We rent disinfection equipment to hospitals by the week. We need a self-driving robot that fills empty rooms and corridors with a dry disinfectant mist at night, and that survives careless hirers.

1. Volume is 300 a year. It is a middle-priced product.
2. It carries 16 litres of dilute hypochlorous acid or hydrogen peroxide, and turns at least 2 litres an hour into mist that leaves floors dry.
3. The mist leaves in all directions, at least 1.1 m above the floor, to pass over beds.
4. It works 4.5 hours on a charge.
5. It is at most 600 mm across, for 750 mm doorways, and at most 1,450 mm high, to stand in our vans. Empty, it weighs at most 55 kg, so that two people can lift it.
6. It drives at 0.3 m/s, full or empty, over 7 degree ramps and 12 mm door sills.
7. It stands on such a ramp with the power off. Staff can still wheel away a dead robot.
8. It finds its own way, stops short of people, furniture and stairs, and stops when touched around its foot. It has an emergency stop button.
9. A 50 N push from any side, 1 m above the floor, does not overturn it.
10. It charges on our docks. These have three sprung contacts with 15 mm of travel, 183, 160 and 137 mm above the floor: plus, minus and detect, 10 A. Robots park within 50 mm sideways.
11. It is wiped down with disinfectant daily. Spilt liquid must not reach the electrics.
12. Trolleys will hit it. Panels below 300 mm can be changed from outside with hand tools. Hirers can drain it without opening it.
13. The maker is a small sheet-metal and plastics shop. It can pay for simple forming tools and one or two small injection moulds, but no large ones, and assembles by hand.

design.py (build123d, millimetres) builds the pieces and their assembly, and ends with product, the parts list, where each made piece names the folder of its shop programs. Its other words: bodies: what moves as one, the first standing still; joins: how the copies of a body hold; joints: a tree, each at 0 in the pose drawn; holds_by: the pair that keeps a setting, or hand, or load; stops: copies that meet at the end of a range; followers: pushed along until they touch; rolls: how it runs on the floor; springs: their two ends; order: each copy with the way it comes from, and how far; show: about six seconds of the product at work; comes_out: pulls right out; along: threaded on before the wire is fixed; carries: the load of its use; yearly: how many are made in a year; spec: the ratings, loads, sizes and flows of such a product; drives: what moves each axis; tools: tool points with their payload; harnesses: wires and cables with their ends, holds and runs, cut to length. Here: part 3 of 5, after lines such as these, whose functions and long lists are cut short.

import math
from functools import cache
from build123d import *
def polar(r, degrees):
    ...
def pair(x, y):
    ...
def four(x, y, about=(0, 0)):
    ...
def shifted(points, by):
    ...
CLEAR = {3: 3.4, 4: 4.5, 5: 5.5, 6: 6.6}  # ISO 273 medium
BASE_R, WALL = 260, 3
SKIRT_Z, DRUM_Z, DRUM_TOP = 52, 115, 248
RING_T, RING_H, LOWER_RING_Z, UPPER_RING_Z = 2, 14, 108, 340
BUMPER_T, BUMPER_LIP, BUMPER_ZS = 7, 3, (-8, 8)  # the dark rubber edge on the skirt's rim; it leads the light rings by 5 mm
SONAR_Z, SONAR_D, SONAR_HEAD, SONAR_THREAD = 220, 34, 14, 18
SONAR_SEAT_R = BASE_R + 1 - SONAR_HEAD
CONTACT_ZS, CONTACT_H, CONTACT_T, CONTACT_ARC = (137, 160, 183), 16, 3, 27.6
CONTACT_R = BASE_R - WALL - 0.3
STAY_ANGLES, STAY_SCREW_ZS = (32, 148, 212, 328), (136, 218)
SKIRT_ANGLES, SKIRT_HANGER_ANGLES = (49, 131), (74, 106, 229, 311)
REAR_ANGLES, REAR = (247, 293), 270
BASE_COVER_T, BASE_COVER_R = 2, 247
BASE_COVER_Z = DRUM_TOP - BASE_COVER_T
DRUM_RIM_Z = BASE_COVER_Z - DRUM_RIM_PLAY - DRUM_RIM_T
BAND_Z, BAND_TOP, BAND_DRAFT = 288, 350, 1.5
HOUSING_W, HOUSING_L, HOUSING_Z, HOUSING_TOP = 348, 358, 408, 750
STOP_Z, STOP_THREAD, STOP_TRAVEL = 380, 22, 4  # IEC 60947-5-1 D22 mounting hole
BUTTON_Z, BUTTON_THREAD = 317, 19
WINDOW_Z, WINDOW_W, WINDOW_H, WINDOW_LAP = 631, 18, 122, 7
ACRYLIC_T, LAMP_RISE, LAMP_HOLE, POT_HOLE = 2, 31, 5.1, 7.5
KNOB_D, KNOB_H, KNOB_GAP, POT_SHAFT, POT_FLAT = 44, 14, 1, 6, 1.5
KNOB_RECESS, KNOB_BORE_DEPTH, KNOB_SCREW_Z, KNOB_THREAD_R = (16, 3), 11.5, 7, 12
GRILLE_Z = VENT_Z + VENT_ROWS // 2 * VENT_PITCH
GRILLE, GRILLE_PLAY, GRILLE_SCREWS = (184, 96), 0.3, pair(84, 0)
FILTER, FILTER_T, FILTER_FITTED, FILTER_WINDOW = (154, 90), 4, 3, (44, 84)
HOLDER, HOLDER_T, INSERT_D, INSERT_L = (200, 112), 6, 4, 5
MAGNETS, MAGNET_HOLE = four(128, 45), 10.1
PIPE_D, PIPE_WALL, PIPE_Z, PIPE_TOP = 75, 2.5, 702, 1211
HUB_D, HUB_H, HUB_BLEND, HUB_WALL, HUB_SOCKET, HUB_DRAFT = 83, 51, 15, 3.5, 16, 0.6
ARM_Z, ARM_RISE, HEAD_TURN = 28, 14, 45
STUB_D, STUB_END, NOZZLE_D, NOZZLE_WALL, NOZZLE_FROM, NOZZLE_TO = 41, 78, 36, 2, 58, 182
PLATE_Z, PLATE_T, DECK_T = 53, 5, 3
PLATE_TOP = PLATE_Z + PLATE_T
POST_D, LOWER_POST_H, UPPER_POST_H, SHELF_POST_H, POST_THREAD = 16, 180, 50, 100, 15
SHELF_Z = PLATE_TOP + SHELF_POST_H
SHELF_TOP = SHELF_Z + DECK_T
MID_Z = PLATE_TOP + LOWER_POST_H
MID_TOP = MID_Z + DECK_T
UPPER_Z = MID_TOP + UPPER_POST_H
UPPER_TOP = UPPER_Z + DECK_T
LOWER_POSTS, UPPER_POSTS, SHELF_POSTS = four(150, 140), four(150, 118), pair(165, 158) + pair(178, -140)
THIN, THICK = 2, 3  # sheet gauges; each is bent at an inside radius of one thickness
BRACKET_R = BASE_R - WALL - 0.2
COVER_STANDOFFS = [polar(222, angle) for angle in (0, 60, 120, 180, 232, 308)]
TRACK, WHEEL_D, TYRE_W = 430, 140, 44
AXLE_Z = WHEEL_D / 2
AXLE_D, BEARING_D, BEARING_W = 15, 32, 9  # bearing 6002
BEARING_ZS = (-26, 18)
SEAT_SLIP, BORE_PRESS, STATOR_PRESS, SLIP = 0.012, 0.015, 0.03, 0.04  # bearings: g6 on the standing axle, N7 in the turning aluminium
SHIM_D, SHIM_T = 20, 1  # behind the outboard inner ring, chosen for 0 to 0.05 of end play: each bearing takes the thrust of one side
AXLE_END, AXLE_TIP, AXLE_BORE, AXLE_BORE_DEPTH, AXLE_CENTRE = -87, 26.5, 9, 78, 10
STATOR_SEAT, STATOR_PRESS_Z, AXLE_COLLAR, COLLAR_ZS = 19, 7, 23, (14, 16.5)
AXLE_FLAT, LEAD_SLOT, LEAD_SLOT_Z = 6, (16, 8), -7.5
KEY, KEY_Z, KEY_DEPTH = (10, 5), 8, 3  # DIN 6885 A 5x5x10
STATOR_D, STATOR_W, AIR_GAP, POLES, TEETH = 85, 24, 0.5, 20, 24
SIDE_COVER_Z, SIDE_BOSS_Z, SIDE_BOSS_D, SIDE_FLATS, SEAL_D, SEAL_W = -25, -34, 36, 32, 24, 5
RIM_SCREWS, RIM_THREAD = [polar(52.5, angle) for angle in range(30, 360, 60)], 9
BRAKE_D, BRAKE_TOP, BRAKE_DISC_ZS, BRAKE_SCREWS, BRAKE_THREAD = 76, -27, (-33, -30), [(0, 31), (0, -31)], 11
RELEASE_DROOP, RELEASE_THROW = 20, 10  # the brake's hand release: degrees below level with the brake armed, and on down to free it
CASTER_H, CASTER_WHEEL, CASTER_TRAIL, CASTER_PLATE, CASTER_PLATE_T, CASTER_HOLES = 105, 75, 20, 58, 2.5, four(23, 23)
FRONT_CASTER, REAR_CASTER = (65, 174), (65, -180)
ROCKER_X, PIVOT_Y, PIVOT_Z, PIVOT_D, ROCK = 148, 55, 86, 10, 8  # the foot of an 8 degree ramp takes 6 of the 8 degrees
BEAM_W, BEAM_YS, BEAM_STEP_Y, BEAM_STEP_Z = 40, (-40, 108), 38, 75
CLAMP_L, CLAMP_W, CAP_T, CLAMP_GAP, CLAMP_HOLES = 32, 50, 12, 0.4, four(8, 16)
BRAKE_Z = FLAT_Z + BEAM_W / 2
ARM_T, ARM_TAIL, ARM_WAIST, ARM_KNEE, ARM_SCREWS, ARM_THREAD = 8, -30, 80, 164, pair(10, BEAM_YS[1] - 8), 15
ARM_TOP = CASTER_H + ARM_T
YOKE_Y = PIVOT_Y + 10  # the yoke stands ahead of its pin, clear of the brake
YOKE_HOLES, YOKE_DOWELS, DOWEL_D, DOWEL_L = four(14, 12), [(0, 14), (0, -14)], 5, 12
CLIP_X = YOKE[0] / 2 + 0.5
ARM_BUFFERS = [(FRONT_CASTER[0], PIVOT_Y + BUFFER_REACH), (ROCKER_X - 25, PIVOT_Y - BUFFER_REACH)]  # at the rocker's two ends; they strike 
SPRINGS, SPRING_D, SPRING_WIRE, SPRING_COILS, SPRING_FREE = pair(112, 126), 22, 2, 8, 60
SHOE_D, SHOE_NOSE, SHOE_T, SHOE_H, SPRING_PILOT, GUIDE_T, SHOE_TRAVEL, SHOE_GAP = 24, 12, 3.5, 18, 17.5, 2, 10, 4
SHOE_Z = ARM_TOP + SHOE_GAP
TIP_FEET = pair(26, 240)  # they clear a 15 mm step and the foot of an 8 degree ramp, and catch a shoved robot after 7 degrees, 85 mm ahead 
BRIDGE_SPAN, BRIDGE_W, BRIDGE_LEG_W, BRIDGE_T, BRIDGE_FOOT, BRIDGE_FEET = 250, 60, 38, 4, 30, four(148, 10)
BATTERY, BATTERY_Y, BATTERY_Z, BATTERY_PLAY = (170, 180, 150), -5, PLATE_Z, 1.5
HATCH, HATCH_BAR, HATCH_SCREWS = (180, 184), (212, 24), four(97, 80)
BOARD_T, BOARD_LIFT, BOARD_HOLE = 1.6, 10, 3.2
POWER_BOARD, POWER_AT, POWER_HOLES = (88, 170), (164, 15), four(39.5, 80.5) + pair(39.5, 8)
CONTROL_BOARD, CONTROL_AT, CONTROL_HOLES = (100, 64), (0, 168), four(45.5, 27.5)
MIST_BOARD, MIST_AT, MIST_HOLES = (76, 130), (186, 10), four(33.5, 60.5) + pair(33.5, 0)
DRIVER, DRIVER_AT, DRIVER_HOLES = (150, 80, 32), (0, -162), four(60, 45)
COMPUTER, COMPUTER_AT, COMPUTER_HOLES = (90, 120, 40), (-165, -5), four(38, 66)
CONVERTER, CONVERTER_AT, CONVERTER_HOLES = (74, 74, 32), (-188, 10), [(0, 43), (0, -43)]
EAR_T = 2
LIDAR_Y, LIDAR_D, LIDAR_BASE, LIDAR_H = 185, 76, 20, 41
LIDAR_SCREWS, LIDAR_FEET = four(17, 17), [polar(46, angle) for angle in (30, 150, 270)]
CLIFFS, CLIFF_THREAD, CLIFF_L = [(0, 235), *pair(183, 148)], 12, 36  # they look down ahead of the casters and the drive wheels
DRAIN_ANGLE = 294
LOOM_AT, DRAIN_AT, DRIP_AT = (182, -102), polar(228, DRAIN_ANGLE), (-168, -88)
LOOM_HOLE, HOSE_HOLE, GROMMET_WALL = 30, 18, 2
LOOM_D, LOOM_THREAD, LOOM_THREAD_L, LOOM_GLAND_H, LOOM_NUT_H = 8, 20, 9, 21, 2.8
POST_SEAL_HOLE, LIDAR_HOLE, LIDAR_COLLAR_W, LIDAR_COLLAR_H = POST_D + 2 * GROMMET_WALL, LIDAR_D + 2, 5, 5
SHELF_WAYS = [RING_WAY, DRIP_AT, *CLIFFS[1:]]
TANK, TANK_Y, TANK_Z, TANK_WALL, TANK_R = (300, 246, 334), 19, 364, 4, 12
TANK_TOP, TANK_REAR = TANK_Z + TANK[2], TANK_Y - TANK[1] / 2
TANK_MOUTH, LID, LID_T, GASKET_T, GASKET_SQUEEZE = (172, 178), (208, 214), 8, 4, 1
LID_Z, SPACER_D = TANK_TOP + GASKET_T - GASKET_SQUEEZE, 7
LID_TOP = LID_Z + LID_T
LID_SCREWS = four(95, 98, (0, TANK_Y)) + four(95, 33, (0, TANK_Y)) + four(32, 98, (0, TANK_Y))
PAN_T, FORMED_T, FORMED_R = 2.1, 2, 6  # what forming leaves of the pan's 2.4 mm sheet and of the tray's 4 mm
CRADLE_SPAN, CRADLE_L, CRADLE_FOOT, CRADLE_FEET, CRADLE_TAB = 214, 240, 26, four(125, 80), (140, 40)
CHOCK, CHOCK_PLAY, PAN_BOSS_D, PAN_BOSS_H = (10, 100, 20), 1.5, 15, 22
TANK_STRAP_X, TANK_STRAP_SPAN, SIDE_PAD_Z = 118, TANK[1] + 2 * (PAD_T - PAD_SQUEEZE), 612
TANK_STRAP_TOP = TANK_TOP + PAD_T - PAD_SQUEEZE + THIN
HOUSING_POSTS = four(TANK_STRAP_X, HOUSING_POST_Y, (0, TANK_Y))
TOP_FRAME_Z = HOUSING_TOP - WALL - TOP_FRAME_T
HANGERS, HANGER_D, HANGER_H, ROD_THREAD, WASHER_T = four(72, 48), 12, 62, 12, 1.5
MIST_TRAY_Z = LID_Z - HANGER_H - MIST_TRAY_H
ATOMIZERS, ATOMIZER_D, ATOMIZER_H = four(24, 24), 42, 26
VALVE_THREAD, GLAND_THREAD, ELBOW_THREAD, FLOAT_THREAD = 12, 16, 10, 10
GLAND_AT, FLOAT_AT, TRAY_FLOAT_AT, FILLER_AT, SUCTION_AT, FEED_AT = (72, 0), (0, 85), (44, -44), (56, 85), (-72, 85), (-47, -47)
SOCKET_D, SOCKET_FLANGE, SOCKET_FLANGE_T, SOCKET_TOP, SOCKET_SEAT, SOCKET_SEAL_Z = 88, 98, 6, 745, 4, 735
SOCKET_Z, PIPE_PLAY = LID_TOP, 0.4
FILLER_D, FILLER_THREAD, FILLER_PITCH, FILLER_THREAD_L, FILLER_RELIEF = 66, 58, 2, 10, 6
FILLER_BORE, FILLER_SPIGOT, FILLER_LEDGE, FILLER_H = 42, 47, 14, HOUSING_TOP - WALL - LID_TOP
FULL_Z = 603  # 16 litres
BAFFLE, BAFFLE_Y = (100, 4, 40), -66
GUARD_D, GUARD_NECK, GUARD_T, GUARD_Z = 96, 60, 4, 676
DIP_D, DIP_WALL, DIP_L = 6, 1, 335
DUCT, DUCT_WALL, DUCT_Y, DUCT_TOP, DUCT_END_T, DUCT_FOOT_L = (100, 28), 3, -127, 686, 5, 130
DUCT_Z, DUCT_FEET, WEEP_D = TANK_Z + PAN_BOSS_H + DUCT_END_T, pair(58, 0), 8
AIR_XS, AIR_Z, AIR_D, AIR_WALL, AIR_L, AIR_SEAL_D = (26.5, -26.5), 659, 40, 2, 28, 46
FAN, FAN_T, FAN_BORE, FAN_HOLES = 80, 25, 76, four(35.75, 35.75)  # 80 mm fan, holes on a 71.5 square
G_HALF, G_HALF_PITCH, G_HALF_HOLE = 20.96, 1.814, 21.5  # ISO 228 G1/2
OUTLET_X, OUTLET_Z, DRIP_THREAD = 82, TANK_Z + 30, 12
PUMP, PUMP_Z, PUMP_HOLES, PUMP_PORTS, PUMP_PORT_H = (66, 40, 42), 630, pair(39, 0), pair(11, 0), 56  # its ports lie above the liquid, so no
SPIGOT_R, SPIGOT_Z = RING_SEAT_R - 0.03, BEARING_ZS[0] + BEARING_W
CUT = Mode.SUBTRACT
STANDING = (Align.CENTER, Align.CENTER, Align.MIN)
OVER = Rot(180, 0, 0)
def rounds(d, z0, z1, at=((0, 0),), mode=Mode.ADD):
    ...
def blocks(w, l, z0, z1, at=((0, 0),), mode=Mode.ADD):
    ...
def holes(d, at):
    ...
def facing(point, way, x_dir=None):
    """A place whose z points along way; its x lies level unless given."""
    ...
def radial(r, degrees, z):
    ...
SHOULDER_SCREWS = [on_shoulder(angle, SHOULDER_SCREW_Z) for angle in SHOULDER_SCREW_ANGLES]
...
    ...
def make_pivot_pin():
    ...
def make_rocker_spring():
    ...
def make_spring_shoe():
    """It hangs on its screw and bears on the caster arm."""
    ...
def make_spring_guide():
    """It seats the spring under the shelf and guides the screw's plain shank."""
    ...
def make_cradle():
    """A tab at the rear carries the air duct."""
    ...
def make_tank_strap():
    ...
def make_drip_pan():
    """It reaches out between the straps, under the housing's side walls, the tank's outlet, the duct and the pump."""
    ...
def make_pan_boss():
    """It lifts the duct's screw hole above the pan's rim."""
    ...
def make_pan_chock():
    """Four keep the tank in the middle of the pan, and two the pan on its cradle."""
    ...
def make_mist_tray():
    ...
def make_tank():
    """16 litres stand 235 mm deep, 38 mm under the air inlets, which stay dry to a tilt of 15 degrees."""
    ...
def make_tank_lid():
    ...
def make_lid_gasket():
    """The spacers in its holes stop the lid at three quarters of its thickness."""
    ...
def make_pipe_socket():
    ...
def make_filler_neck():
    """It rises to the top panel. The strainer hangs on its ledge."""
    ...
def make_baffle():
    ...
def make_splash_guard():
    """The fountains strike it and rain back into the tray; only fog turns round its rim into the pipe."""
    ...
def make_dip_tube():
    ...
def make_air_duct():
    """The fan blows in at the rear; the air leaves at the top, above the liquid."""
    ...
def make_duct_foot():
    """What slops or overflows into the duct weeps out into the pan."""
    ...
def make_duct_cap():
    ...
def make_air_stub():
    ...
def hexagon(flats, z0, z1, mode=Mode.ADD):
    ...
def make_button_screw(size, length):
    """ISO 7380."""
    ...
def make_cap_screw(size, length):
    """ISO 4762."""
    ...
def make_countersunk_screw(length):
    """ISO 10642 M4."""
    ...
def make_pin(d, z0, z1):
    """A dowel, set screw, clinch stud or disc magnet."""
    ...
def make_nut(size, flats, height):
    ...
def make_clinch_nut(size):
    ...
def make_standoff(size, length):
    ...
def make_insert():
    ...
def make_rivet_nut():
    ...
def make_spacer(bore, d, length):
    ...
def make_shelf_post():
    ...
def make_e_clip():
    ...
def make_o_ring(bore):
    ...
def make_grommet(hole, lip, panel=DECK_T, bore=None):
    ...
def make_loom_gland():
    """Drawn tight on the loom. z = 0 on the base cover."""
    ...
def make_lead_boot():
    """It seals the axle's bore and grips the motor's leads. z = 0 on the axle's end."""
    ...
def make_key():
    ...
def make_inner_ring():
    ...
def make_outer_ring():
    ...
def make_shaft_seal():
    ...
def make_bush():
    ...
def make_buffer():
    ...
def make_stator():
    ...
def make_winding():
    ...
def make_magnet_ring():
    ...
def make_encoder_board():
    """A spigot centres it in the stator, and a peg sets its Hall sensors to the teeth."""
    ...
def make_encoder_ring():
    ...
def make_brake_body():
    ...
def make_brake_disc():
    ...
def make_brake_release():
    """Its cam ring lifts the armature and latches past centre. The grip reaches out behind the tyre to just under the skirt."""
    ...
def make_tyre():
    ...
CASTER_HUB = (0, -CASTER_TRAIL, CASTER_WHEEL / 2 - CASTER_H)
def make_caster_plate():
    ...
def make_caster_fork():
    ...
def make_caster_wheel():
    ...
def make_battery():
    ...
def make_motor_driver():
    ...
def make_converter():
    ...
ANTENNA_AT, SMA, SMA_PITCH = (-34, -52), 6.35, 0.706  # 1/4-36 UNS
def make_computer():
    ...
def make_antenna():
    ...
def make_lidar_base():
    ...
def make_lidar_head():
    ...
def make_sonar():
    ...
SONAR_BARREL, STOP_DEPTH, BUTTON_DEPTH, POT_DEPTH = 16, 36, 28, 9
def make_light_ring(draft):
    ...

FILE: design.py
def make_bumper():
    """A hollow rubber switching edge, whose foot wraps under the skirt's rim. z = 0 at the rim."""
    low, high = BUMPER_ZS
    with BuildPart() as bumper:
        revolve(hoop_section(BASE_R - WALL - BUMPER_LIP, BASE_R + BUMPER_T, low, high, 0), Axis.Z)
        fillet(bumper.edges().filter_by(GeomType.CIRCLE).group_by(SortBy.RADIUS)[-1], 5)
        rounds(2 * BASE_R, 0, high, mode=CUT)
    return bumper.part

def make_cliff_sensor():
    """z = 0 under the base plate."""
    with BuildPart() as sensor:
        hexagon(17, -4, 0)
        rounds(CLIFF_THREAD, 0, CLIFF_L)
        rounds(4, -4, -3, pair(2.5, 0), CUT)  # emitter and receiver
    return sensor.part


GAUGE = (WINDOW_W - 2, WINDOW_H - 10, 5)


def make_level_gauge():
    """Ten lamps shine through the window, one for each 1.6 litres."""
    w, h, t = GAUGE
    with BuildPart() as gauge:
        blocks(w, h, -t, 0)
        with GridLocations(0, 11, 1, 10):
            Box(w - 6, 8, 2, mode=CUT)
    return gauge.part


def make_stop_switch():
    with BuildPart() as switch:
        rounds(29, 0, 5)
        rounds(STOP_THREAD, -14, 0)
        rounds(STOP_THREAD - 2, -STOP_DEPTH, -14)
        rounds(14.1, -6, 5, mode=CUT)
    return switch.part


def make_stop_mushroom():
    with BuildPart() as head:
        rounds(40, 5 + STOP_TRAVEL, 19)
        fillet(head.edges().sort_by(Axis.Z)[-1], 7)
        rounds(14, -1, 5 + STOP_TRAVEL)
    return head.part


def make_power_button():
    with BuildPart() as button:
        rounds(24, 0, 2)
        chamfer(button.edges().sort_by(Axis.Z)[-1], 1)
        rounds(16, 2, 3.5)  # the cap is one with the body
        rounds(BUTTON_THREAD, -14, 0)
        rounds(BUTTON_THREAD - 2, -BUTTON_DEPTH, -14)
    return button.part


def make_potentiometer():
    """z = 0 on the back of the panel."""
    with BuildPart() as pot:
        rounds(17, -POT_DEPTH, 0)
        blocks(15, 8, -4, -2, [(0, -10)])
        rounds(7, 0, 5)
        rounds(POT_SHAFT + 0.05, -4, 5, mode=CUT)
    return pot.part


def make_pot_shaft():
    tip = ACRYLIC_T + KNOB_GAP + KNOB_BORE_DEPTH
    with BuildPart() as shaft:
        rounds(POT_SHAFT - SLIP, -4, tip)
        blocks(POT_SHAFT, POT_SHAFT, 7, tip, [(0, -POT_FLAT - POT_SHAFT / 2)], CUT)
    return shaft.part


def make_lamp():
    with BuildPart() as lamp:
        rounds(5, 0, 8.6)
        fillet(lamp.edges().sort_by(Axis.Z)[-1], 2.4)
        rounds(5.8, 0, 1)
        blocks(3, 0.5, -4, 0)
    return lamp.part


def make_fan_frame():
    with BuildPart() as frame:
        with BuildSketch():
            RectangleRounded(FAN, FAN, 4)
            holes(FAN_BORE, [(0, 0)])
            holes(CLEAR[4], FAN_HOLES)
        extrude(amount=FAN_T)
        blocks(FAN - 2, 4, 0, 3)
        blocks(4, FAN - 2, 0, 3)
        rounds(32, 0, 3)
        rounds(8, 3, 18)
    return frame.part


def make_fan_rotor():
    with BuildPart() as rotor:
        rounds(32, 4, FAN_T - 2)
        with Locations((0, 0, FAN_T / 2 + 1)):
            with PolarLocations(24.5, 7):
                Box(22, 18, 1.2, rotation=(45, 0, 0))
        rounds(8.1, 4, 18, mode=CUT)
    return rotor.part


def make_pump():
    with BuildPart() as pump:
        Box(*PUMP, align=STANDING)
        fillet(pump.edges().filter_by(Axis.X).group_by(Axis.Z)[-1], 12)
        blocks(2 * PUMP_HOLES[0][0] + 12, PUMP[1] - 10, 0, EAR_T)
        rounds(CLEAR[4], 0, EAR_T, PUMP_HOLES, CUT)
        rounds(12, PUMP[2], PUMP_PORT_H, PUMP_PORTS)
        rounds(4, PUMP[2], PUMP_PORT_H, PUMP_PORTS, CUT)
    return pump.part


def make_atomizer():
    with BuildPart() as unit:
        rounds(ATOMIZER_D, 0, ATOMIZER_H)
        fillet(unit.edges().sort_by(Axis.Z)[-1], 2)
        rounds(28, ATOMIZER_H, ATOMIZER_H + 1.5)  # retaining ring
        rounds(20, ATOMIZER_H - 2, ATOMIZER_H + 1.5, mode=CUT)  # 20 mm disc
        rounds(4, 0, 8, mode=CUT)
    return unit.part


VALVE = (30, 30, 42)


def make_tray_valve():
    with BuildPart() as valve:
        blocks(*VALVE[:2], -VALVE[2], 0)
        fillet(valve.edges().filter_by(Axis.Z), 5)
        rounds(VALVE_THREAD, 0, 7)
        rounds(6, -14, 7, mode=CUT)
        with Locations(radial(0, 90, -11)):
            rounds(5, 0, VALVE[1], mode=CUT)
    return valve.part


FLOAT_STEM, TRAY_FLOAT_STEM, FLOAT_TOP = 318, 105, 15


def make_float_switch(stem=FLOAT_STEM, d=26):
    """z = 0 under the lid."""
    with BuildPart() as switch:
        rounds(d, 4 - stem, 4 + d - stem)
        fillet(switch.edges().filter_by(GeomType.CIRCLE), 4)
        rounds(8, -stem, 0)
        hexagon(17, -5, 0)
        rounds(FLOAT_THREAD, 0, FLOAT_TOP)
    return switch.part


def make_tray_float():
    """It closes once 25 mm of liquid cover the discs."""
    return make_float_switch(TRAY_FLOAT_STEM, 18)


GLAND_H, GLAND_BORE, GLAND_WAYS = 16, 3, [polar(3.4, angle) for angle in (72, 144, 288, 216, 0)]


def make_gland():
    with BuildPart() as gland:
        rounds(18, 0, GLAND_H)
        fillet(gland.edges().sort_by(Axis.Z)[-1], 4)
        hexagon(20, 0, 4)
        rounds(GLAND_THREAD, -LID_T, 0)
        rounds(GLAND_BORE, -LID_T, GLAND_H, GLAND_WAYS, CUT)
    return gland.part


ELBOW_Z, ELBOW_REACH = 13, 18


def make_elbow():
    with BuildPart() as elbow:
        hexagon(14, 0, 5)
        rounds(ELBOW_THREAD, -LID_T, 0)
        rounds(13, 5, ELBOW_Z + 7)
        with Locations(radial(0, 0, ELBOW_Z)):
            rounds(11, 0, ELBOW_REACH)
            rounds(4, 0, ELBOW_REACH, mode=CUT)
        rounds(4.5, 0, ELBOW_Z + 3, mode=CUT)
        rounds(DIP_D - 0.1, -LID_T, 0, mode=CUT)
    return elbow.part


def make_bulkhead(thread, length, bore):
    """A skin fitting: flange on z = 0, thread and hose tail toward -z."""
    with BuildPart() as fitting:
        rounds(thread + 6, 0, 1.5)
        rounds(thread, -12, 0)
        rounds(bore + 3, -length, -12)
        rounds(bore, -length, 1.5, mode=CUT)
    return fitting.part


DRIP_L, DRAIN_BORE, DRAIN_HOSE, TAIL_L, TAIL_THREAD, TAIL_THREAD_ZS = 24, 7, 13, 30, 14, (12, 18)
COCK_H, COCK_PLUG, COCK_PORT_Z, COCK_BARB = 26, 16, -17, 30


def make_tank_outlet():
    """Its elbow dips to 2 mm over the tank's floor, and the falling hose sucks the tank dry. y is up."""
    fitting, reach, dip = make_bulkhead(G_HALF, TAIL_L, DRAIN_BORE), 14, OUTLET_Z - TANK_Z - TANK_WALL - 2
    with BuildPart() as outlet:
        add(fitting)
        rounds(TAIL_THREAD, -TAIL_THREAD_ZS[1], reach + 7)
        with Locations(facing((0, 0, reach), (0, -1, 0))):
            rounds(DRAIN_BORE + 4, 0, dip)
            rounds(DRAIN_BORE - 0.5, 0, dip, mode=CUT)
        rounds(DRAIN_BORE, -TAIL_L, reach + 4, mode=CUT)
    return outlet.part


def make_drain_cock():
    """An angle cock in the lidar's gap; its barb takes a hose to a bucket. z = 0 under the upper deck."""
    with BuildPart() as cock:
        hexagon(26, -COCK_H, 0)
        rounds(G_HALF, 0, TAIL_THREAD_ZS[0])
        rounds(TAIL_THREAD, *TAIL_THREAD_ZS)
        rounds(DRAIN_BORE + 3, 0, TAIL_L)
        with Locations(radial(0, 0, COCK_PORT_Z)):
            rounds(DRAIN_BORE + 3, 0, COCK_BARB)
            with Locations((0, 0, COCK_BARB - 10), (0, 0, COCK_BARB - 5)):
                Cone(DRAIN_BORE / 2 + 2.5, DRAIN_BORE / 2 + 1.5, 5, align=STANDING)
            rounds(DRAIN_BORE, 0, COCK_BARB, mode=CUT)
        rounds(COCK_PLUG + SLIP, -COCK_H, COCK_PORT_Z + 9, mode=CUT)
        rounds(DRAIN_BORE, -COCK_H, TAIL_L, mode=CUT)
    return cock.part


def make_drain_lever():
    with BuildPart() as lever:
        with BuildSketch(Plane.XY.offset(-COCK_H - 2)):
            with Locations((0, -12)):
                SlotOverall(36, 10, rotation=90)
        extrude(amount=-6)
        rounds(COCK_PLUG, -COCK_H - 8, COCK_PORT_Z + 9)
        rounds(DRAIN_BORE, COCK_PORT_Z - 4, 0, mode=CUT)
        with Locations(radial(0, -90, COCK_PORT_Z)):
            rounds(DRAIN_BORE - 0.5, 0, COCK_PLUG, mode=CUT)
    return lever.part


def make_hose_nut():
    """It screws onto a tail and squeezes the hose on it."""
    start, end = TAIL_THREAD_ZS
    with BuildPart() as nut:
        hexagon(17, 0, TAIL_L - start)
        rounds(DRAIN_HOSE, 0, TAIL_L, mode=CUT)
        rounds(TAIL_THREAD, 0, end - start + 1, mode=CUT)
    return nut.part


def make_filler_cap():
    """It lies flush in the top panel; two finger wells leave a bar to turn it by. z = 0 where its seal seats."""
    with BuildPart() as cap:
        rounds(FILLER_D + 2, 0, WALL)
        rounds(FILLER_THREAD, -FILLER_THREAD_L - 2, 0)
        with BuildSketch(Plane.XY.offset(WALL)):
            Circle(FILLER_THREAD / 2 - 4)
            Rectangle(6, FILLER_D, mode=CUT)
        extrude(amount=-12, mode=CUT)
    return cap.part


def make_strainer():
    """Its floor is the full mark: liquid shows in it at 16 litres."""
    floor = FULL_Z - LID_TOP - FILLER_LEDGE
    with BuildPart() as strainer:
        rounds(FILLER_BORE + 8, 0, 1)
        rounds(FILLER_BORE - 1, floor - 1, 0)
        rounds(FILLER_BORE - 3, floor, 1, mode=CUT)
        blocks(1.5, 24, floor - 1, floor, [(x, 0) for x in range(-12, 13, 3)], CUT)
        blocks(1.5, FILLER_BORE, floor + 5, -25, [(x, 0) for x in range(-12, 13, 6)], CUT)
        blocks(2, 12, 1, FILLER_H - FILLER_LEDGE - FILLER_THREAD_L - 2.2, pair(FILLER_BORE / 2 + 1, 0))  # lugs to lift it by; the cap keeps them down
    return strainer.part


def make_air_seal():
    """z = 0 on the outside of the tank."""
    with BuildPart() as seal:
        rounds(AIR_SEAL_D + 6, 0, 3)
        rounds(AIR_SEAL_D, -TANK_WALL - 4, 0)
        rounds(AIR_D - 1.4, -TANK_WALL - 4, 3, mode=CUT)
    return seal.part


# ======== Circuit boards
def bare_board(size, screws):
    with BuildPart() as board:
        with BuildSketch():
            Rectangle(*size)
            holes(BOARD_HOLE, screws)
        extrude(amount=BOARD_T)
    return board.part


def make_power_board():
    return bare_board(POWER_BOARD, POWER_HOLES)


def make_control_board():
    return bare_board(CONTROL_BOARD, CONTROL_HOLES)


def make_mist_board():
    return bare_board(MIST_BOARD, MIST_HOLES)


# ======== Where every copy stands
def placed(piece, places):
    return [place * piece for place in places]


def up(points, z):
    return [Pos(x, y, z) for x, y in points]


def down(points, z):
    return [Pos(x, y, z) * OVER for x, y in points]


def on_each(frames, places):
    return [frame * place for frame in frames for place in places]


def lifted(frames, z):
    return on_each(frames, [Pos(0, 0, z)])


def rim(angles, z, r=BRACKET_R):
    return [Rot(0, 0, angle) * Pos(r, 0, z) for angle in angles]


CENTRE, QUARTER = [(0, 0)], Rot(0, 0, 90)
WHEELS = [facing((side * TRACK / 2, 0, AXLE_Z), (side, 0, 0), (0, 0, -1)) for side in (1, -1)]
BEAMS, ROCKER_ARMS = up(pair(ROCKER_X, 0), 0), [Pos(0, 0, CASTER_H), Pos(0, 0, ARM_TOP) * Rot(0, 180, 0)]
CASTERS = up(pair(*FRONT_CASTER) + pair(*REAR_CASTER), CASTER_H)
PIVOT_ENDS = on_each(BEAMS, [facing((0, PIVOT_Y, PIVOT_Z), (side, 0, 0), (0, -1, 0)) for side in (1, -1)])
BRACKETS = {"Cover stay": (rim(STAY_ANGLES, PLATE_TOP), STAY_NUTS),
            "Cover bracket": (rim(SKIRT_ANGLES, PLATE_TOP) + on_each(rim(REAR_ANGLES, MID_Z), [OVER]), COVER_NUTS),
            "Short bracket": (on_each(rim([REAR], MID_Z), [OVER]), SHORT_NUTS),
            "Skirt hanger": (on_each(rim(SKIRT_HANGER_ANGLES, SHELF_Z), [OVER]), SKIRT_HANGER_NUTS),
            "Shoulder bracket": (SHOULDER_BRACKETS, SHOULDER_NUTS),
            "Sonar bracket": (rim((0, 180), SHELF_TOP, SONAR_SEAT_R), SONAR_NUTS)}
BRACKET_NUTS = [(f"{piece}-{k}", place * seat) for piece, (places, seats) in BRACKETS.items() for k, place in enumerate(places, 1) for seat in seats]
CHOCKS = (up(pair((TANK[0] + CHOCK[0]) / 2 + CHOCK_PLAY, TANK_Y), TANK_Z)
          + on_each([Pos(0, TANK_Y, TANK_Z) * QUARTER], up(pair((TANK[1] + CHOCK[0]) / 2 + CHOCK_PLAY, 0), 0))
          + down(pair((CRADLE_SPAN + CHOCK[0]) / 2 + THICK + CHOCK_PLAY / 2, TANK_Y), TANK_Z - PAN_T))
SONARS = [radial(SONAR_SEAT_R, angle, SONAR_Z) for angle in (90, 0, 180)]
CONTACTS = [radial(BLOCK_BACK, 90, z) * OVER for z in CONTACT_ZS]
LIDAR, TRAY = [Pos(0, LIDAR_Y, MID_TOP)], [Pos(0, 0, MIST_TRAY_Z)]
HEAD = [Pos(0, 0, PIPE_TOP - HUB_SOCKET) * Rot(0, 0, HEAD_TURN)]
FAN_FACE = facing((0, DUCT_Y - DUCT[1] / 2, GRILLE_Z), (0, -1, 0))
PUMP_FACE = facing((-DUCT[0] / 2, DUCT_Y, PUMP_Z), (-1, 0, 0), (0, 0, -1))
OUTLET, COCK = facing((OUTLET_X, TANK_REAR + TANK_WALL, OUTLET_Z), (0, 1, 0)), Pos(*DRAIN_AT, UPPER_Z) * Rot(0, 0, DRAIN_ANGLE)
KNOB_AT = CONTROL_FACE * Pos(0, 0, ACRYLIC_T + KNOB_GAP)
ELBOWS = [Pos(*SUCTION_AT, LID_TOP) * Rot(0, 0, -96), Pos(*FEED_AT, LID_TOP) * Rot(0, 0, -106)]
BOARD_Z, MIST_BOARD_Z = SHELF_Z + BOARD_LIFT, UPPER_Z + BOARD_LIFT
M4_NUT, LUG_T = 3.2, 0.8
SHELL_SCREWS = [radial(BASE_R, angle, z) for angle, z, d in SKIRT_HOLES[:-1] + STAY_HOLES + REAR_HOLES]

AT = {
    "Base plate": up(CENTRE, PLATE_Z),
    "Axle": WHEELS,
    "Key": on_each(WHEELS, [Pos(STATOR_SEAT / 2 - KEY_DEPTH, 0, KEY_Z)]),
    "Stator": WHEELS,
    "Winding": WHEELS,
    "Encoder board": lifted(WHEELS, -STATOR_W / 2),
    "Lead boot": lifted(WHEELS, AXLE_END),
    "Wheel drum": WHEELS,
    "Magnet ring": WHEELS,
    "Bearing inner ring": on_each(WHEELS, [Pos(0, 0, z) for z in BEARING_ZS]),
    "Bearing outer ring": on_each(WHEELS, [Pos(0, 0, z) for z in BEARING_ZS]),
    "Bearing shim": lifted(WHEELS, BEARING_ZS[1] - SHIM_T),
    "Side cover": WHEELS,
    "Shaft seal": lifted(WHEELS, SIDE_BOSS_Z),
    "Encoder ring": lifted(WHEELS, SPIGOT_Z),
    "Hub screw": on_each(WHEELS, down(RIM_SCREWS, SIDE_COVER_Z)),
    "Tyre": WHEELS,
    "Brake body": WHEELS,
    "Brake disc": WHEELS,
    "Brake release": [hub * Rot(0, 0, side * (RELEASE_DROOP - 90)) for hub, side in zip(WHEELS, (1, -1))],
    "Axle block": BEAMS,
    "Brake screw": on_each(WHEELS, down(BRAKE_SCREWS, BRAKE_Z - BEAM_W)),
    "Bush": lifted(PIVOT_ENDS, BEAM_W / 2),
    "Caster arm": ROCKER_ARMS,
    "Arm screw": on_each(BEAMS, up(ARM_SCREWS, ARM_TOP)),
    "Axle cap": lifted(BEAMS, AXLE_Z - AXLE_FLAT - CAP_T),
    "Clamp screw": on_each(BEAMS, up(CLAMP_HOLES, ARM_TOP)),
    "Buffer": [place for side in (1, -1) for place in up([(side * x, y) for x, y in ARM_BUFFERS], ARM_TOP)],
    "Rocker spring": up(SPRINGS, SHOE_Z + SHOE_T),
    "Spring shoe": up(SPRINGS, SHOE_Z),
    "Spring guide": down(SPRINGS, SHELF_Z),
    "Spring screw": up(SPRINGS, SHELF_TOP),
    "Tip foot": down(TIP_FEET, PLATE_Z),
    "Arm yoke": up(pair(ROCKER_X, YOKE_Y), PLATE_TOP),
    "Pivot pin": PIVOT_ENDS[1:3],
    "E-clip": lifted(PIVOT_ENDS, CLIP_X),
    "Yoke dowel": up(DOWELS, PLATE_Z),
    "Yoke screw": down(YOKE_SCREWS, PLATE_Z),
    "Caster bridge": [Pos(0, REAR_CASTER[1], PLATE_TOP)],
    "Caster nut": on_each(CASTERS[2:], up(CASTER_HOLES, BRIDGE_T)),
    "Caster plate": CASTERS,
    "Caster fork": CASTERS,
    "Caster wheel": on_each(CASTERS, [facing(CASTER_HUB, (1, 0, 0))]),
    "Caster screw": on_each(CASTERS, down(CASTER_HOLES, -CASTER_PLATE_T)),
    "Mount screw": up(BRIDGE_SCREWS, PLATE_TOP + BRIDGE_T),
    "Battery hatch": [Pos(0, BATTERY_Y, PLATE_Z - THICK)],
    "Hatch screw": down(shifted(HATCH_SCREWS, (0, BATTERY_Y)), PLATE_Z - THICK),
    "Battery": [Pos(0, BATTERY_Y, BATTERY_Z)],
    "Strap pad": (on_each([Pos(0, BATTERY_Y, BATTERY_Z + BATTERY[2])] + up(pair(TANK_STRAP_X, TANK_Y), TANK_TOP), [QUARTER])
                  + [facing((x, y, SIDE_PAD_Z), (0, y - TANK_Y, 0), (0, 0, 1)) for x, y in four(TANK_STRAP_X, TANK[1] / 2, (0, TANK_Y))]),
    "Battery strap": [Pos(0, BATTERY_Y, PLATE_TOP) * QUARTER],
    "Strap screw": up(BATTERY_STRAP_SCREWS, PLATE_TOP + THIN),
    "Cliff sensor": up(CLIFFS, PLATE_Z),
    "Cliff nut": up(CLIFFS, PLATE_TOP),
    "Drain cock": [COCK],
    "Drain lever": [COCK],
    "Back nut": lifted([COCK], DECK_T) + lifted([OUTLET * OVER], TANK_WALL),
    "Hose nut": lifted([COCK, OUTLET * OVER], TAIL_THREAD_ZS[0]),
    "Drip fitting": down([DRIP_AT], PLATE_Z) + up([DRIP_AT], TANK_Z),
    "Drip nut": up([DRIP_AT], PLATE_TOP) + down([DRIP_AT], TANK_Z - PAN_T),
    "Fitting nut": up([FLOAT_AT, TRAY_FLOAT_AT], LID_TOP),
    "Lower post": up(LOWER_POSTS, PLATE_TOP),
    "Upper post": up(UPPER_POSTS, MID_TOP),
    "Post screw": down(LOWER_POSTS, PLATE_Z) + up(LOWER_POSTS, MID_TOP) + down(UPPER_POSTS, MID_Z) + up(UPPER_POSTS, UPPER_TOP),
    "Shelf post": up(SHELF_POSTS, PLATE_TOP),
    "Shelf screw": down(SHELF_POSTS, PLATE_Z) + up(SHELF_POSTS, SHELF_TOP),
    "Cover stay": BRACKETS["Cover stay"][0],
    "Cover bracket": BRACKETS["Cover bracket"][0],
    "Short bracket": BRACKETS["Short bracket"][0],
    "Skirt hanger": BRACKETS["Skirt hanger"][0],
    "Shoulder bracket": BRACKETS["Shoulder bracket"][0],
    "Bracket nut": [place for _, place in BRACKET_NUTS],
    "Foot screw": down(bracket_holes(SKIRT_ANGLES + STAY_ANGLES), PLATE_Z),
    "Bracket screw": (up(bracket_holes((*STAY_ANGLES, *REAR_ANGLES, REAR)), MID_TOP) + down(SONAR_SCREWS, SHELF_Z) + down(SHOULDER_FEET, UPPER_Z)
                      + up(bracket_holes(SKIRT_HANGER_ANGLES), SHELF_TOP)),
    "Shelf": up(CENTRE, SHELF_Z),
    "Shelf nut": down(UNIT_SCREWS + BLOCK_FEET, SHELF_Z),
    "Board standoff": up(SHELF_STANDOFFS, SHELF_Z) + up(shifted(MIST_HOLES, MIST_AT), UPPER_Z),
    "Power board": up([POWER_AT], BOARD_Z),
    "Control board": up([CONTROL_AT], BOARD_Z),
    "Mist board": up([MIST_AT], MIST_BOARD_Z),
    "Board screw": up(SHELF_STANDOFFS, BOARD_Z + BOARD_T) + up(shifted(MIST_HOLES, MIST_AT), MIST_BOARD_Z + BOARD_T),
    "Motor driver": up([DRIVER_AT], SHELF_TOP),
    "Computer": up([COMPUTER_AT], SHELF_TOP),
    "Antenna": up(shifted([ANTENNA_AT], COMPUTER_AT), SHELF_TOP + COMPUTER[2]),
    "Unit screw": up(UNIT_SCREWS, SHELF_TOP + EAR_T) + up(DECK_UNIT_SCREWS, UPPER_TOP + EAR_T),
    "Sonar bracket": BRACKETS["Sonar bracket"][0],
    "Sonar": SONARS,
    "Sonar nut": [place * Pos(0, 0, -t) * OVER for place, t in zip(SONARS, (SONAR_SEAT_R - BLOCK_BACK, THIN, THIN))],
    "Contact block": up(CENTRE, SHELF_TOP),
    "Block screw": up(BLOCK_FEET, SHELF_TOP + BLOCK_FOOT_T),
    "Contact strip": [Pos(0, 0, z) for z in CONTACT_ZS],
    "Contact stud": lifted(CONTACTS, BLOCK_BACK - CONTACT_R - CONTACT_T),
    "Contact nut": CONTACTS + lifted(CONTACTS, M4_NUT + LUG_T),
    "Middle deck": up(CENTRE, MID_Z),
    "Cover standoff": up(COVER_STANDOFFS, MID_Z),
    "Loom grommet": up([LOOM_AT], MID_Z) + up([LOOM_AT], UPPER_Z),
    "Hose grommet": up(SHELF_WAYS, SHELF_Z) + up([DRIP_AT], MID_Z) + up([DRIP_AT], UPPER_Z),
    "Lidar nut": on_each(LIDAR, down(LIDAR_FEET, -DECK_T)),
    "Lidar plate": LIDAR,
    "Lidar base": lifted(LIDAR, DECK_T),
    "Lidar head": lifted(LIDAR, DECK_T),
    "Lidar screw": on_each(LIDAR, down(LIDAR_SCREWS, 0) + up(LIDAR_FEET, DECK_T)),
    "Base cover": up(CENTRE, BASE_COVER_Z),
    "Lidar collar": [Pos(0, LIDAR_Y, DRUM_TOP)],
    "Post seal": up(UPPER_POSTS, BASE_COVER_Z),
    "Hose seal": up([DRIP_AT], BASE_COVER_Z),
    "Loom gland": up([LOOM_AT], DRUM_TOP),
    "Gland nut": down([LOOM_AT], BASE_COVER_Z),
    "Cover screw": up(COVER_STANDOFFS, DRUM_TOP),
    "Skirt": up(CENTRE, SKIRT_Z),
    "Front drum": up(CENTRE, DRUM_Z),
    "Rear drum": up(CENTRE, DRUM_Z),
    "Drum rim": rim((0, 180), DRUM_RIM_Z, 0),
    "Shell screw": SHELL_SCREWS + SHOULDER_SCREWS,
    "Bumper": up(CENTRE, SKIRT_Z),
    "Lower light ring": up(CENTRE, LOWER_RING_Z),
    "Upper light ring": up(CENTRE, UPPER_RING_Z),
    "Upper deck": up(CENTRE, UPPER_Z),
    "Deck nut": down(DECK_M5, UPPER_Z),
    "Unit nut": down(DECK_UNIT_SCREWS, UPPER_Z) + down(DUCT_SCREWS, TANK_Z - PAN_T - THICK),
    "Deck screw": up(DECK_M5[:4], UPPER_TOP + THICK) + up(TANK_STRAP_SCREWS, UPPER_TOP + THIN),
    "Converter": up([CONVERTER_AT], UPPER_TOP),
    "Pump": [PUMP_FACE],
    "Pump screw": on_each([PUMP_FACE], up(PUMP_HOLES, EAR_T)),
    "Cradle": [Pos(0, TANK_Y, UPPER_TOP)],
    "Drip pan": [Pos(0, TANK_Y, TANK_Z)],
    "Pan chock": CHOCKS,
    "Pan boss": up(DUCT_SCREWS, TANK_Z),
    "Tank": up(CENTRE, TANK_Z),
    "Rivet nut": down(LID_SCREWS, TANK_TOP) + on_each([FAN_FACE], down(FAN_HOLES, 0)) + on_each([PUMP_FACE], down(PUMP_HOLES, 0)),
    "Tank outlet": [OUTLET],
    "Air seal": [facing((x, TANK_REAR, AIR_Z), (0, -1, 0)) for x in AIR_XS],
    "Lid gasket": up(CENTRE, TANK_TOP),
    "Lid spacer": up(LID_SCREWS, TANK_TOP),
    "Tank lid": up(CENTRE, LID_Z),
    "Lid washer": up(HANGERS, LID_TOP),
    "Lid screw": up(LID_SCREWS, LID_TOP) + up(HANGERS, LID_TOP + WASHER_T),
    "Pipe socket": up(CENTRE, SOCKET_Z),
    "Socket O-ring": up(CENTRE, SOCKET_SEAL_Z),
    "Filler neck": up([FILLER_AT], LID_TOP),
    "Strainer": up([FILLER_AT], LID_TOP + FILLER_LEDGE),
    "Filler cap": up([FILLER_AT], LID_TOP + FILLER_H),
    "Baffle": [Pos(0, BAFFLE_Y, LID_Z)],
    "Splash guard": up(CENTRE, GUARD_Z),
    "Hanger": up(HANGERS, LID_Z - HANGER_H),
    "Mist tray": TRAY,
    "Hanger screw": down(HANGERS, LID_Z - HANGER_H - FORMED_T),
    "Atomizer": up(ATOMIZERS, MIST_TRAY_Z),
    "Atomizer screw": down(ATOMIZERS, MIST_TRAY_Z - FORMED_T),
    "Tray valve": lifted(TRAY, -FORMED_T),
    "Valve nut": TRAY,
    "Float switch": up([FLOAT_AT], LID_Z),
    "Tray float": up([TRAY_FLOAT_AT], LID_Z),
    "Gland": up([GLAND_AT], LID_TOP),
    "Elbow": ELBOWS,
    "Dip tube": up([SUCTION_AT], LID_TOP - DIP_L),
    "Tank strap": on_each(up(pair(TANK_STRAP_X, TANK_Y), UPPER_TOP), [QUARTER]),
    "Housing post": up(HOUSING_POSTS, TANK_STRAP_TOP),
    "Stud screw": down(HOUSING_POSTS, TANK_STRAP_TOP - THIN),
    "Air duct": [Pos(0, DUCT_Y, DUCT_Z)],
    "Duct foot": [Pos(0, DUCT_Y, DUCT_Z - DUCT_END_T)],

    "Duct cap": [Pos(0, DUCT_Y, DUCT_TOP)],
    "Air stub": [facing((x, DUCT_Y + DUCT[1] / 2 - DUCT_WALL, AIR_Z), (0, 1, 0)) for x in AIR_XS],
    "Duct screw": up(DUCT_SCREWS, DUCT_Z),
    "Fan frame": [FAN_FACE],
    "Fan rotor": [FAN_FACE],
    "Fan screw": on_each([FAN_FACE], up(FAN_HOLES, FAN_T)),
    "Shoulder": [Location()],
    "Stop switch": [STOP_AT],
    "Stop mushroom": [STOP_AT],
    "Stop nut": [STOP_AT * Pos(0, 0, -WALL - 0.25) * OVER],
    "Power button": [BUTTON_AT],
    "Button nut": [BUTTON_AT * Pos(0, 0, -WALL - 0.3) * OVER],
    "Housing": [Location()],
    "Top frame": up(CENTRE, TOP_FRAME_Z),
    "Frame screw": up(HOUSING_POSTS, HOUSING_TOP - WALL),
    "Frame magnet": up(MAGNETS, TOP_FRAME_Z),
    "Window": lifted([WINDOW_FACE], -WALL - ACRYLIC_T),
    "Level gauge": lifted([WINDOW_FACE], -WALL - ACRYLIC_T),
    "Filter holder": lifted([GRILLE_FACE], -WALL - HOLDER_T),
    "Holder insert": on_each([GRILLE_FACE], up(GRILLE_SCREWS, -WALL)),
    "Air filter": lifted([GRILLE_FACE], -WALL - FILTER_T),
    "Grille": lifted([GRILLE_FACE], -WALL),
    "Grille screw": on_each([GRILLE_FACE], up(GRILLE_SCREWS, 0)),
    "Control panel": [CONTROL_FACE],
    "Potentiometer": [CONTROL_FACE],
    "Pot shaft": [CONTROL_FACE],
    "Pot nut": lifted([CONTROL_FACE], ACRYLIC_T),
    "Lamp": on_each([CONTROL_FACE], [Pos(0, LAMP_RISE, -4)]),
    "Knob": [KNOB_AT],
    "Knob screw": [KNOB_AT * facing((0, -POT_FLAT - 8, KNOB_SCREW_Z), (0, -1, 0))],
    "Top panel": [Pos(0, 0, HOUSING_TOP) * Rot(0, 0, -90)],
    "Panel magnet": up(MAGNETS, TOP_FRAME_Z + 3),
    "Collar": up(CENTRE, HOUSING_TOP),
    "Mist pipe": up(CENTRE, PIPE_Z),
    "Head base": HEAD,
    "Head top": HEAD,
    "Nozzle": lifted(on_each(HEAD, ARMS), NOZZLE_FROM),
}

if __name__ == "__main__":
    assembly = Compound(children=[
        *placed(make_base_plate(), AT["Base plate"]),  # Base plate
        *placed(make_axle(), AT["Axle"]),  # Axle
        *placed(make_key(), AT["Key"]),  # Key
        *placed(make_stator(), AT["Stator"]),  # Stator
        *placed(make_winding(), AT["Winding"]),  # Winding
        *placed(make_encoder_board(), AT["Encoder board"]),  # Encoder board
        *placed(make_lead_boot(), AT["Lead boot"]),  # Lead boot
        *placed(make_wheel_drum(), AT["Wheel drum"]),  # Wheel drum
        *placed(make_magnet_ring(), AT["Magnet ring"]),  # Magnet ring
        *placed(make_inner_ring(), AT["Bearing inner ring"]),  # Bearing inner ring
        *placed(make_outer_ring(), AT["Bearing outer ring"]),  # Bearing outer ring
        *placed(make_spacer(AXLE_D + 0.1, SHIM_D, SHIM_T), AT["Bearing shim"]),  # Bearing shim
        *placed(make_side_cover(), AT["Side cover"]),  # Side cover
        *placed(make_shaft_seal(), AT["Shaft seal"]),  # Shaft seal
        *placed(make_encoder_ring(), AT["Encoder ring"]),  # Encoder ring
        *placed(make_cap_screw(3, 12), AT["Hub screw"]),  # Hub screw
        *placed(make_tyre(), AT["Tyre"]),  # Tyre
        *placed(make_brake_body(), AT["Brake body"]),  # Brake body
        *placed(make_brake_disc(), AT["Brake disc"]),  # Brake disc
        *placed(make_brake_release(), AT["Brake release"]),  # Brake release
        *placed(make_axle_block(), AT["Axle block"]),  # Axle block
        *placed(make_cap_screw(4, 50), AT["Brake screw"]),  # Brake screw
        *placed(make_bush(), AT["Bush"]),  # Bush
        *placed(make_caster_arm(), AT["Caster arm"]),  # Caster arm
        *placed(make_cap_screw(6, 20), AT["Arm screw"]),  # Arm screw
        *placed(make_axle_cap(), AT["Axle cap"]),  # Axle cap
        *placed(make_cap_screw(6, 60), AT["Clamp screw"]),  # Clamp screw
        *placed(make_buffer(), AT["Buffer"]),  # Buffer
        *placed(make_rocker_spring(), AT["Rocker spring"]),  # Rocker spring
        *placed(make_spring_shoe(), AT["Spring shoe"]),  # Spring shoe
        *placed(make_spring_guide(), AT["Spring guide"]),  # Spring guide
        *placed(make_cap_screw(6, 40), AT["Spring screw"]),  # Spring screw
        *placed(make_buffer(), AT["Tip foot"]),  # Tip foot
        *placed(make_arm_yoke(), AT["Arm yoke"]),  # Arm yoke
        *placed(make_pivot_pin(), AT["Pivot pin"]),  # Pivot pin
        *placed(make_e_clip(), AT["E-clip"]),  # E-clip
        *placed(make_pin(DOWEL_D, 0, DOWEL_L), AT["Yoke dowel"]),  # Yoke dowel
        *placed(make_button_screw(5, 16), AT["Yoke screw"]),  # Yoke screw
        *placed(make_caster_bridge(), AT["Caster bridge"]),  # Caster bridge
        *placed(make_clinch_nut(5), AT["Caster nut"]),  # Caster nut
        *placed(make_caster_plate(), AT["Caster plate"]),  # Caster plate
        *placed(make_caster_fork(), AT["Caster fork"]),  # Caster fork
        *placed(make_caster_wheel(), AT["Caster wheel"]),  # Caster wheel
        *placed(make_button_screw(5, 10), AT["Caster screw"]),  # Caster screw
        *placed(make_button_screw(5, 10), AT["Mount screw"]),  # Mount screw
        *placed(make_battery_hatch(), AT["Battery hatch"]),  # Battery hatch
        *placed(make_button_screw(5, 8), AT["Hatch screw"]),  # Hatch screw
        *placed(make_battery(), AT["Battery"]),  # Battery
        *placed(make_strap_pad(), AT["Strap pad"]),  # Strap pad
        *placed(make_battery_strap(), AT["Battery strap"]),  # Battery strap
        *placed(make_button_screw(5, 8), AT["Strap screw"]),  # Strap screw
        *placed(make_cliff_sensor(), AT["Cliff sensor"]),  # Cliff sensor
        *placed(make_nut(CLIFF_THREAD, 17, 4), AT["Cliff nut"]),  # Cliff nut
        *placed(make_drain_cock(), AT["Drain cock"]),  # Drain cock
        *placed(make_drain_lever(), AT["Drain lever"]),  # Drain lever
        *placed(make_nut(G_HALF, 26, 6), AT["Back nut"]),  # Back nut
        *placed(make_hose_nut(), AT["Hose nut"]),  # Hose nut
        *placed(make_bulkhead(DRIP_THREAD, DRIP_L, DRAIN_BORE), AT["Drip fitting"]),  # Drip fitting
        *placed(make_nut(DRIP_THREAD, 17, 4), AT["Drip nut"]),  # Drip nut
        *placed(make_nut(FLOAT_THREAD, 14, 5), AT["Fitting nut"]),  # Fitting nut
        *placed(make_lower_post(), AT["Lower post"]),  # Lower post
        *placed(make_upper_post(), AT["Upper post"]),  # Upper post
        *placed(make_button_screw(6, 16), AT["Post screw"]),  # Post screw
        *placed(make_shelf_post(), AT["Shelf post"]),  # Shelf post
        *placed(make_button_screw(4, 12), AT["Shelf screw"]),  # Shelf screw
        *placed(make_cover_stay(), AT["Cover stay"]),  # Cover stay
        *placed(make_cover_bracket(), AT["Cover bracket"]),  # Cover bracket
        *placed(make_short_bracket(), AT["Short bracket"]),  # Short bracket
        *placed(make_skirt_hanger(), AT["Skirt hanger"]),  # Skirt hanger
        *placed(make_shoulder_bracket(), AT["Shoulder bracket"]),  # Shoulder bracket
        *placed(make_clinch_nut(4), AT["Bracket nut"]),  # Bracket nut
        *placed(make_button_screw(4, 10), AT["Foot screw"]),  # Foot screw
        *placed(make_button_screw(4, 8), AT["Bracket screw"]),  # Bracket screw
        *placed(make_shelf(), AT["Shelf"]),  # Shelf
        *placed(make_clinch_nut(4), AT["Shelf nut"]),  # Shelf nut
        *placed(make_standoff(3, BOARD_LIFT), AT["Board standoff"]),  # Board standoff
        *placed(make_power_board(), AT["Power board"]),  # Power board
        *placed(make_control_board(), AT["Control board"]),  # Control board
        *placed(make_mist_board(), AT["Mist board"]),  # Mist board
        *placed(make_button_screw(3, 8), AT["Board screw"]),  # Board screw
        *placed(make_motor_driver(), AT["Motor driver"]),  # Motor driver
        *placed(make_computer(), AT["Computer"]),  # Computer
        *placed(make_antenna(), AT["Antenna"]),  # Antenna
        *placed(make_button_screw(4, 8), AT["Unit screw"]),  # Unit screw
        *placed(make_sonar_bracket(), AT["Sonar bracket"]),  # Sonar bracket
        *placed(make_sonar(), AT["Sonar"]),  # Sonar
        *placed(make_nut(SONAR_THREAD, 22, 4), AT["Sonar nut"]),  # Sonar nut
        *placed(make_contact_block(), AT["Contact block"]),  # Contact block
        *placed(make_button_screw(4, 10), AT["Block screw"]),  # Block screw
        *placed(make_contact_strip(), AT["Contact strip"]),  # Contact strip
        *placed(make_pin(STUD_D, 0, 25), AT["Contact stud"]),  # Contact stud
        *placed(make_nut(4, 7, M4_NUT), AT["Contact nut"]),  # Contact nut
        *placed(make_middle_deck(), AT["Middle deck"]),  # Middle deck
        *placed(make_standoff(4, 8), AT["Cover standoff"]),  # Cover standoff
        *placed(make_grommet(LOOM_HOLE, 2), AT["Loom grommet"]),  # Loom grommet
        *placed(make_grommet(HOSE_HOLE, 1.2), AT["Hose grommet"]),  # Hose grommet
        *placed(make_clinch_nut(3), AT["Lidar nut"]),  # Lidar nut
        *placed(make_lidar_plate(), AT["Lidar plate"]),  # Lidar plate
        *placed(make_lidar_base(), AT["Lidar base"]),  # Lidar base
        *placed(make_lidar_head(), AT["Lidar head"]),  # Lidar head
        *placed(make_button_screw(3, 8), AT["Lidar screw"]),  # Lidar screw
        *placed(make_base_cover(), AT["Base cover"]),  # Base cover
        *placed(make_lidar_collar(), AT["Lidar collar"]),  # Lidar collar
        *placed(make_grommet(POST_SEAL_HOLE, 1.2, BASE_COVER_T, POST_D - 0.6), AT["Post seal"]),  # Post seal
        *placed(make_grommet(HOSE_HOLE, 1.2, BASE_COVER_T, DRAIN_HOSE), AT["Hose seal"]),  # Hose seal
        *placed(make_loom_gland(), AT["Loom gland"]),  # Loom gland
        *placed(make_nut(LOOM_THREAD, 24, LOOM_NUT_H), AT["Gland nut"]),  # Gland nut
        *placed(make_button_screw(4, 8), AT["Cover screw"]),  # Cover screw
        *placed(make_skirt(), AT["Skirt"]),  # Skirt
        *placed(make_front_drum(), AT["Front drum"]),  # Front drum
        *placed(make_rear_drum(), AT["Rear drum"]),  # Rear drum
        *placed(make_drum_rim(), AT["Drum rim"]),  # Drum rim
        *placed(make_button_screw(4, 8), AT["Shell screw"]),  # Shell screw
        *placed(make_bumper(), AT["Bumper"]),  # Bumper
        *placed(make_light_ring(0), AT["Lower light ring"]),  # Lower light ring
        *placed(make_light_ring(BAND_DRAFT), AT["Upper light ring"]),  # Upper light ring
        *placed(make_upper_deck(), AT["Upper deck"]),  # Upper deck
        *placed(make_clinch_nut(5), AT["Deck nut"]),  # Deck nut
        *placed(make_clinch_nut(4), AT["Unit nut"]),  # Unit nut
        *placed(make_button_screw(5, 8), AT["Deck screw"]),  # Deck screw
        *placed(make_converter(), AT["Converter"]),  # Converter
        *placed(make_pump(), AT["Pump"]),  # Pump
        *placed(make_button_screw(4, 12), AT["Pump screw"]),  # Pump screw
        *placed(make_cradle(), AT["Cradle"]),  # Cradle
        *placed(make_drip_pan(), AT["Drip pan"]),  # Drip pan
        *placed(make_pan_chock(), AT["Pan chock"]),  # Pan chock
        *placed(make_pan_boss(), AT["Pan boss"]),  # Pan boss
        *placed(make_tank(), AT["Tank"]),  # Tank
        *placed(make_rivet_nut(), AT["Rivet nut"]),  # Rivet nut
        *placed(make_tank_outlet(), AT["Tank outlet"]),  # Tank outlet
        *placed(make_air_seal(), AT["Air seal"]),  # Air seal
        *placed(make_lid_gasket(), AT["Lid gasket"]),  # Lid gasket
        *placed(make_spacer(4.3, SPACER_D, GASKET_T - GASKET_SQUEEZE), AT["Lid spacer"]),  # Lid spacer
        *placed(make_tank_lid(), AT["Tank lid"]),  # Tank lid
        *placed(make_spacer(4.3, 9, WASHER_T), AT["Lid washer"]),  # Lid washer
        *placed(make_button_screw(4, 20), AT["Lid screw"]),  # Lid screw
        *placed(make_pipe_socket(), AT["Pipe socket"]),  # Pipe socket
        *placed(make_o_ring(74.5), AT["Socket O-ring"]),  # Socket O-ring
        *placed(make_filler_neck(), AT["Filler neck"]),  # Filler neck
        *placed(make_strainer(), AT["Strainer"]),  # Strainer
        *placed(make_filler_cap(), AT["Filler cap"]),  # Filler cap
        *placed(make_baffle(), AT["Baffle"]),  # Baffle
        *placed(make_splash_guard(), AT["Splash guard"]),  # Splash guard
        *placed(make_hanger(), AT["Hanger"]),  # Hanger
        *placed(make_mist_tray(), AT["Mist tray"]),  # Mist tray
        *placed(make_button_screw(4, 12), AT["Hanger screw"]),  # Hanger screw
        *placed(make_atomizer(), AT["Atomizer"]),  # Atomizer
        *placed(make_button_screw(4, 8), AT["Atomizer screw"]),  # Atomizer screw
        *placed(make_tray_valve(), AT["Tray valve"]),  # Tray valve
        *placed(make_nut(VALVE_THREAD, 17, 4), AT["Valve nut"]),  # Valve nut
        *placed(make_float_switch(), AT["Float switch"]),  # Float switch
        *placed(make_tray_float(), AT["Tray float"]),  # Tray float
        *placed(make_gland(), AT["Gland"]),  # Gland
        *placed(make_elbow(), AT["Elbow"]),  # Elbow
        *placed(make_dip_tube(), AT["Dip tube"]),  # Dip tube
        *placed(make_tank_strap(), AT["Tank strap"]),  # Tank strap
        *placed(make_housing_post(), AT["Housing post"]),  # Housing post
        *placed(make_button_screw(4, 12), AT["Stud screw"]),  # Stud screw
        *placed(make_air_duct(), AT["Air duct"]),  # Air duct
        *placed(make_duct_foot(), AT["Duct foot"]),  # Duct foot
        *placed(make_duct_cap(), AT["Duct cap"]),  # Duct cap
        *placed(make_air_stub(), AT["Air stub"]),  # Air stub
        *placed(make_cap_screw(4, 35), AT["Duct screw"]),  # Duct screw
        *placed(make_fan_frame(), AT["Fan frame"]),  # Fan frame
        *placed(make_fan_rotor(), AT["Fan rotor"]),  # Fan rotor
        *placed(make_button_screw(4, 35), AT["Fan screw"]),  # Fan screw
        *placed(make_shoulder(), AT["Shoulder"]),  # Shoulder
        *placed(make_stop_switch(), AT["Stop switch"]),  # Stop switch
        *placed(make_stop_mushroom(), AT["Stop mushroom"]),  # Stop mushroom
        *placed(make_nut(STOP_THREAD, 26, 5), AT["Stop nut"]),  # Stop nut
        *placed(make_power_button(), AT["Power button"]),  # Power button
        *placed(make_nut(BUTTON_THREAD, 22, 3), AT["Button nut"]),  # Button nut
        *placed(make_housing(), AT["Housing"]),  # Housing
        *placed(make_top_frame(), AT["Top frame"]),  # Top frame
        *placed(make_countersunk_screw(16), AT["Frame screw"]),  # Frame screw
        *placed(make_pin(10, 0, 3), AT["Frame magnet"]),  # Frame magnet
        *placed(make_window(), AT["Window"]),  # Window
        *placed(make_level_gauge(), AT["Level gauge"]),  # Level gauge
        *placed(make_filter_holder(), AT["Filter holder"]),  # Filter holder
        *placed(make_insert(), AT["Holder insert"]),  # Holder insert
        *placed(make_air_filter(), AT["Air filter"]),  # Air filter
        *placed(make_grille(), AT["Grille"]),  # Grille
        *placed(make_button_screw(3, 8), AT["Grille screw"]),  # Grille screw
        *placed(make_control_panel(), AT["Control panel"]),  # Control panel
        *placed(make_potentiometer(), AT["Potentiometer"]),  # Potentiometer
        *placed(make_pot_shaft(), AT["Pot shaft"]),  # Pot shaft
        *placed(make_nut(7, 10, 2), AT["Pot nut"]),  # Pot nut
        *placed(make_lamp(), AT["Lamp"]),  # Lamp
        *placed(make_knob(), AT["Knob"]),  # Knob
        *placed(make_pin(3, -8, 0), AT["Knob screw"]),  # Knob screw
        *placed(make_top_panel(), AT["Top panel"]),  # Top panel
        *placed(make_pin(8, 0, 2), AT["Panel magnet"]),  # Panel magnet
        *placed(make_collar(), AT["Collar"]),  # Collar
        *placed(make_mist_pipe(), AT["Mist pipe"]),  # Mist pipe
        *placed(make_head_base(), AT["Head base"]),  # Head base
        *placed(make_head_top(), AT["Head top"]),  # Head top
        *placed(make_nozzle(), AT["Nozzle"]),  # Nozzle
    ])

# ======== The product
STEEL, STAINLESS, ALUMINIUM, DECK = "mild steel S235", "stainless steel 304", "aluminium 6061-T6", "aluminium 5052-H32"
WHITE, BLACK, GREY, NATURAL, BLUE = "#f1f1f5 plastic", "black plastic", "grey plastic", "#e3e0d3 plastic", "#4f9dff plastic"
ZINC, BLACK_PAINT, DARK, SLATE = "zinc steel", "black paint", "#33373d plastic", "#3a3b44 plastic"
MOTOR = "frameless outer-rotor servo motor 24 V 150 W, 10 pole pairs, 5 N m"
ENCODER = "magnetic ring encoder 1024 lines 5 V with three Hall commutation outputs"
BRAKE = "spring-applied electromagnetic wheelchair brake 24 V 8 W, 4 N m, with latching hand release and interlock contact"
CASTER = "swivel caster, 75 mm polyurethane wheel, ball races, 50 kg"
SCANNER = "360 degree lidar with motor 5 V 3 W, 12 m"
BLOWER = "fan 80x80x25 with brushless motor 12 V 8.5 W, 210 Pa, 139 m3/h, IP68, speed signal"  # 50 m3/h through filter, tank and head
STOP = "emergency stop switch 22 mm, latching, 2 NC 30 V 3 A"
POT = "potentiometer 10k 16 mm with 6 mm flatted shaft"
DRAIN = "bulkhead angle drain cock G1/2 with hose tail and barb, PP"
LIGHT = "blue LED strip light 12 V 8 W in a flat 14 x 2 silicone diffuser, self-adhesive"


def made(folder, material, finish, **more):
    return {"folder": folder, "material": material, "finish": finish, **more}


def unit(name, material, finish, grams, *threads):
    return {"bought": name, "material": material, "finish": finish, "grams": grams, **({"threads": list(threads)} if threads else {})}


def stainless(name):
    return {"bought": name, "material": "stainless steel 316", "finish": "stainless steel"}


def male(d, pitch, z0, z1, at=(0, 0)):
    return {"male": True, "d": d, "pitch": pitch, "from": [*at, z0], "to": [*at, z1]}


def female(*thread):
    return {**male(*thread), "male": False}


def copies(piece, *numbers):
    return [f"{piece}-{k}" for k in numbers or range(1, len(AT[piece]) + 1)]


def each(number, *pieces):
    return [f"{piece}-{number}" for piece in pieces]


def share(k, count):
    """The numbers of the k-th set of so many copies."""
    return range(count * (k - 1) + 1, count * k + 1)


def spot(place, x=0, y=0, z=0):
    return [round(v, 3) for v in (place * Pos(x, y, z)).position]


def way(place, x=0, y=0, z=1):
    return [round(v, 5) for v in (place * Pos(x, y, z)).position - place.position]


def joined(many, to, how):
    return [[copy, to, how] for copy in many]


X, Y, Z = [1, 0, 0], [0, 1, 0], [0, 0, 1]
ABOVE, BELOW, AHEAD, BEHIND = Z, [0, 0, -1], Y, [0, -1, 0]


def put(what, come=ABOVE, travel=60):
    return [{"put": [what] if isinstance(what, str) else what, "from": come, "travel": travel}]


def fit(piece, *numbers, side=1, travel=30):
    """Steps that bring copies in along their own axes."""
    ways = {}
    for copy in copies(piece, *numbers):
        ways.setdefault(tuple(way(AT[piece][int(copy.rpartition("-")[2]) - 1], z=side)), []).append(copy)
    return [step for come, some in ways.items() for step in put(some, list(come), travel)]


def group(name, first, steps, come=ABOVE, travel=100):
    return [{"group": name, "steps": [{"put": [first] if isinstance(first, str) else first}, *steps]}, *put("@" + name, come, travel)]


def with_nuts(piece, *numbers, way_in=(0, 0, 1)):
    """Each bracket gets its clinch nuts on the press, and then goes in."""
    steps = []
    for k in numbers or range(1, len(AT[piece]) + 1):
        nuts = [n for n, (owner, _) in enumerate(BRACKET_NUTS, 1) if owner == f"{piece}-{k}"]
        steps += group(f"{piece.lower()} {k}", f"{piece}-{k}", fit("Bracket nut", *nuts), way(AT[piece][k - 1], *way_in), 60)
    return steps
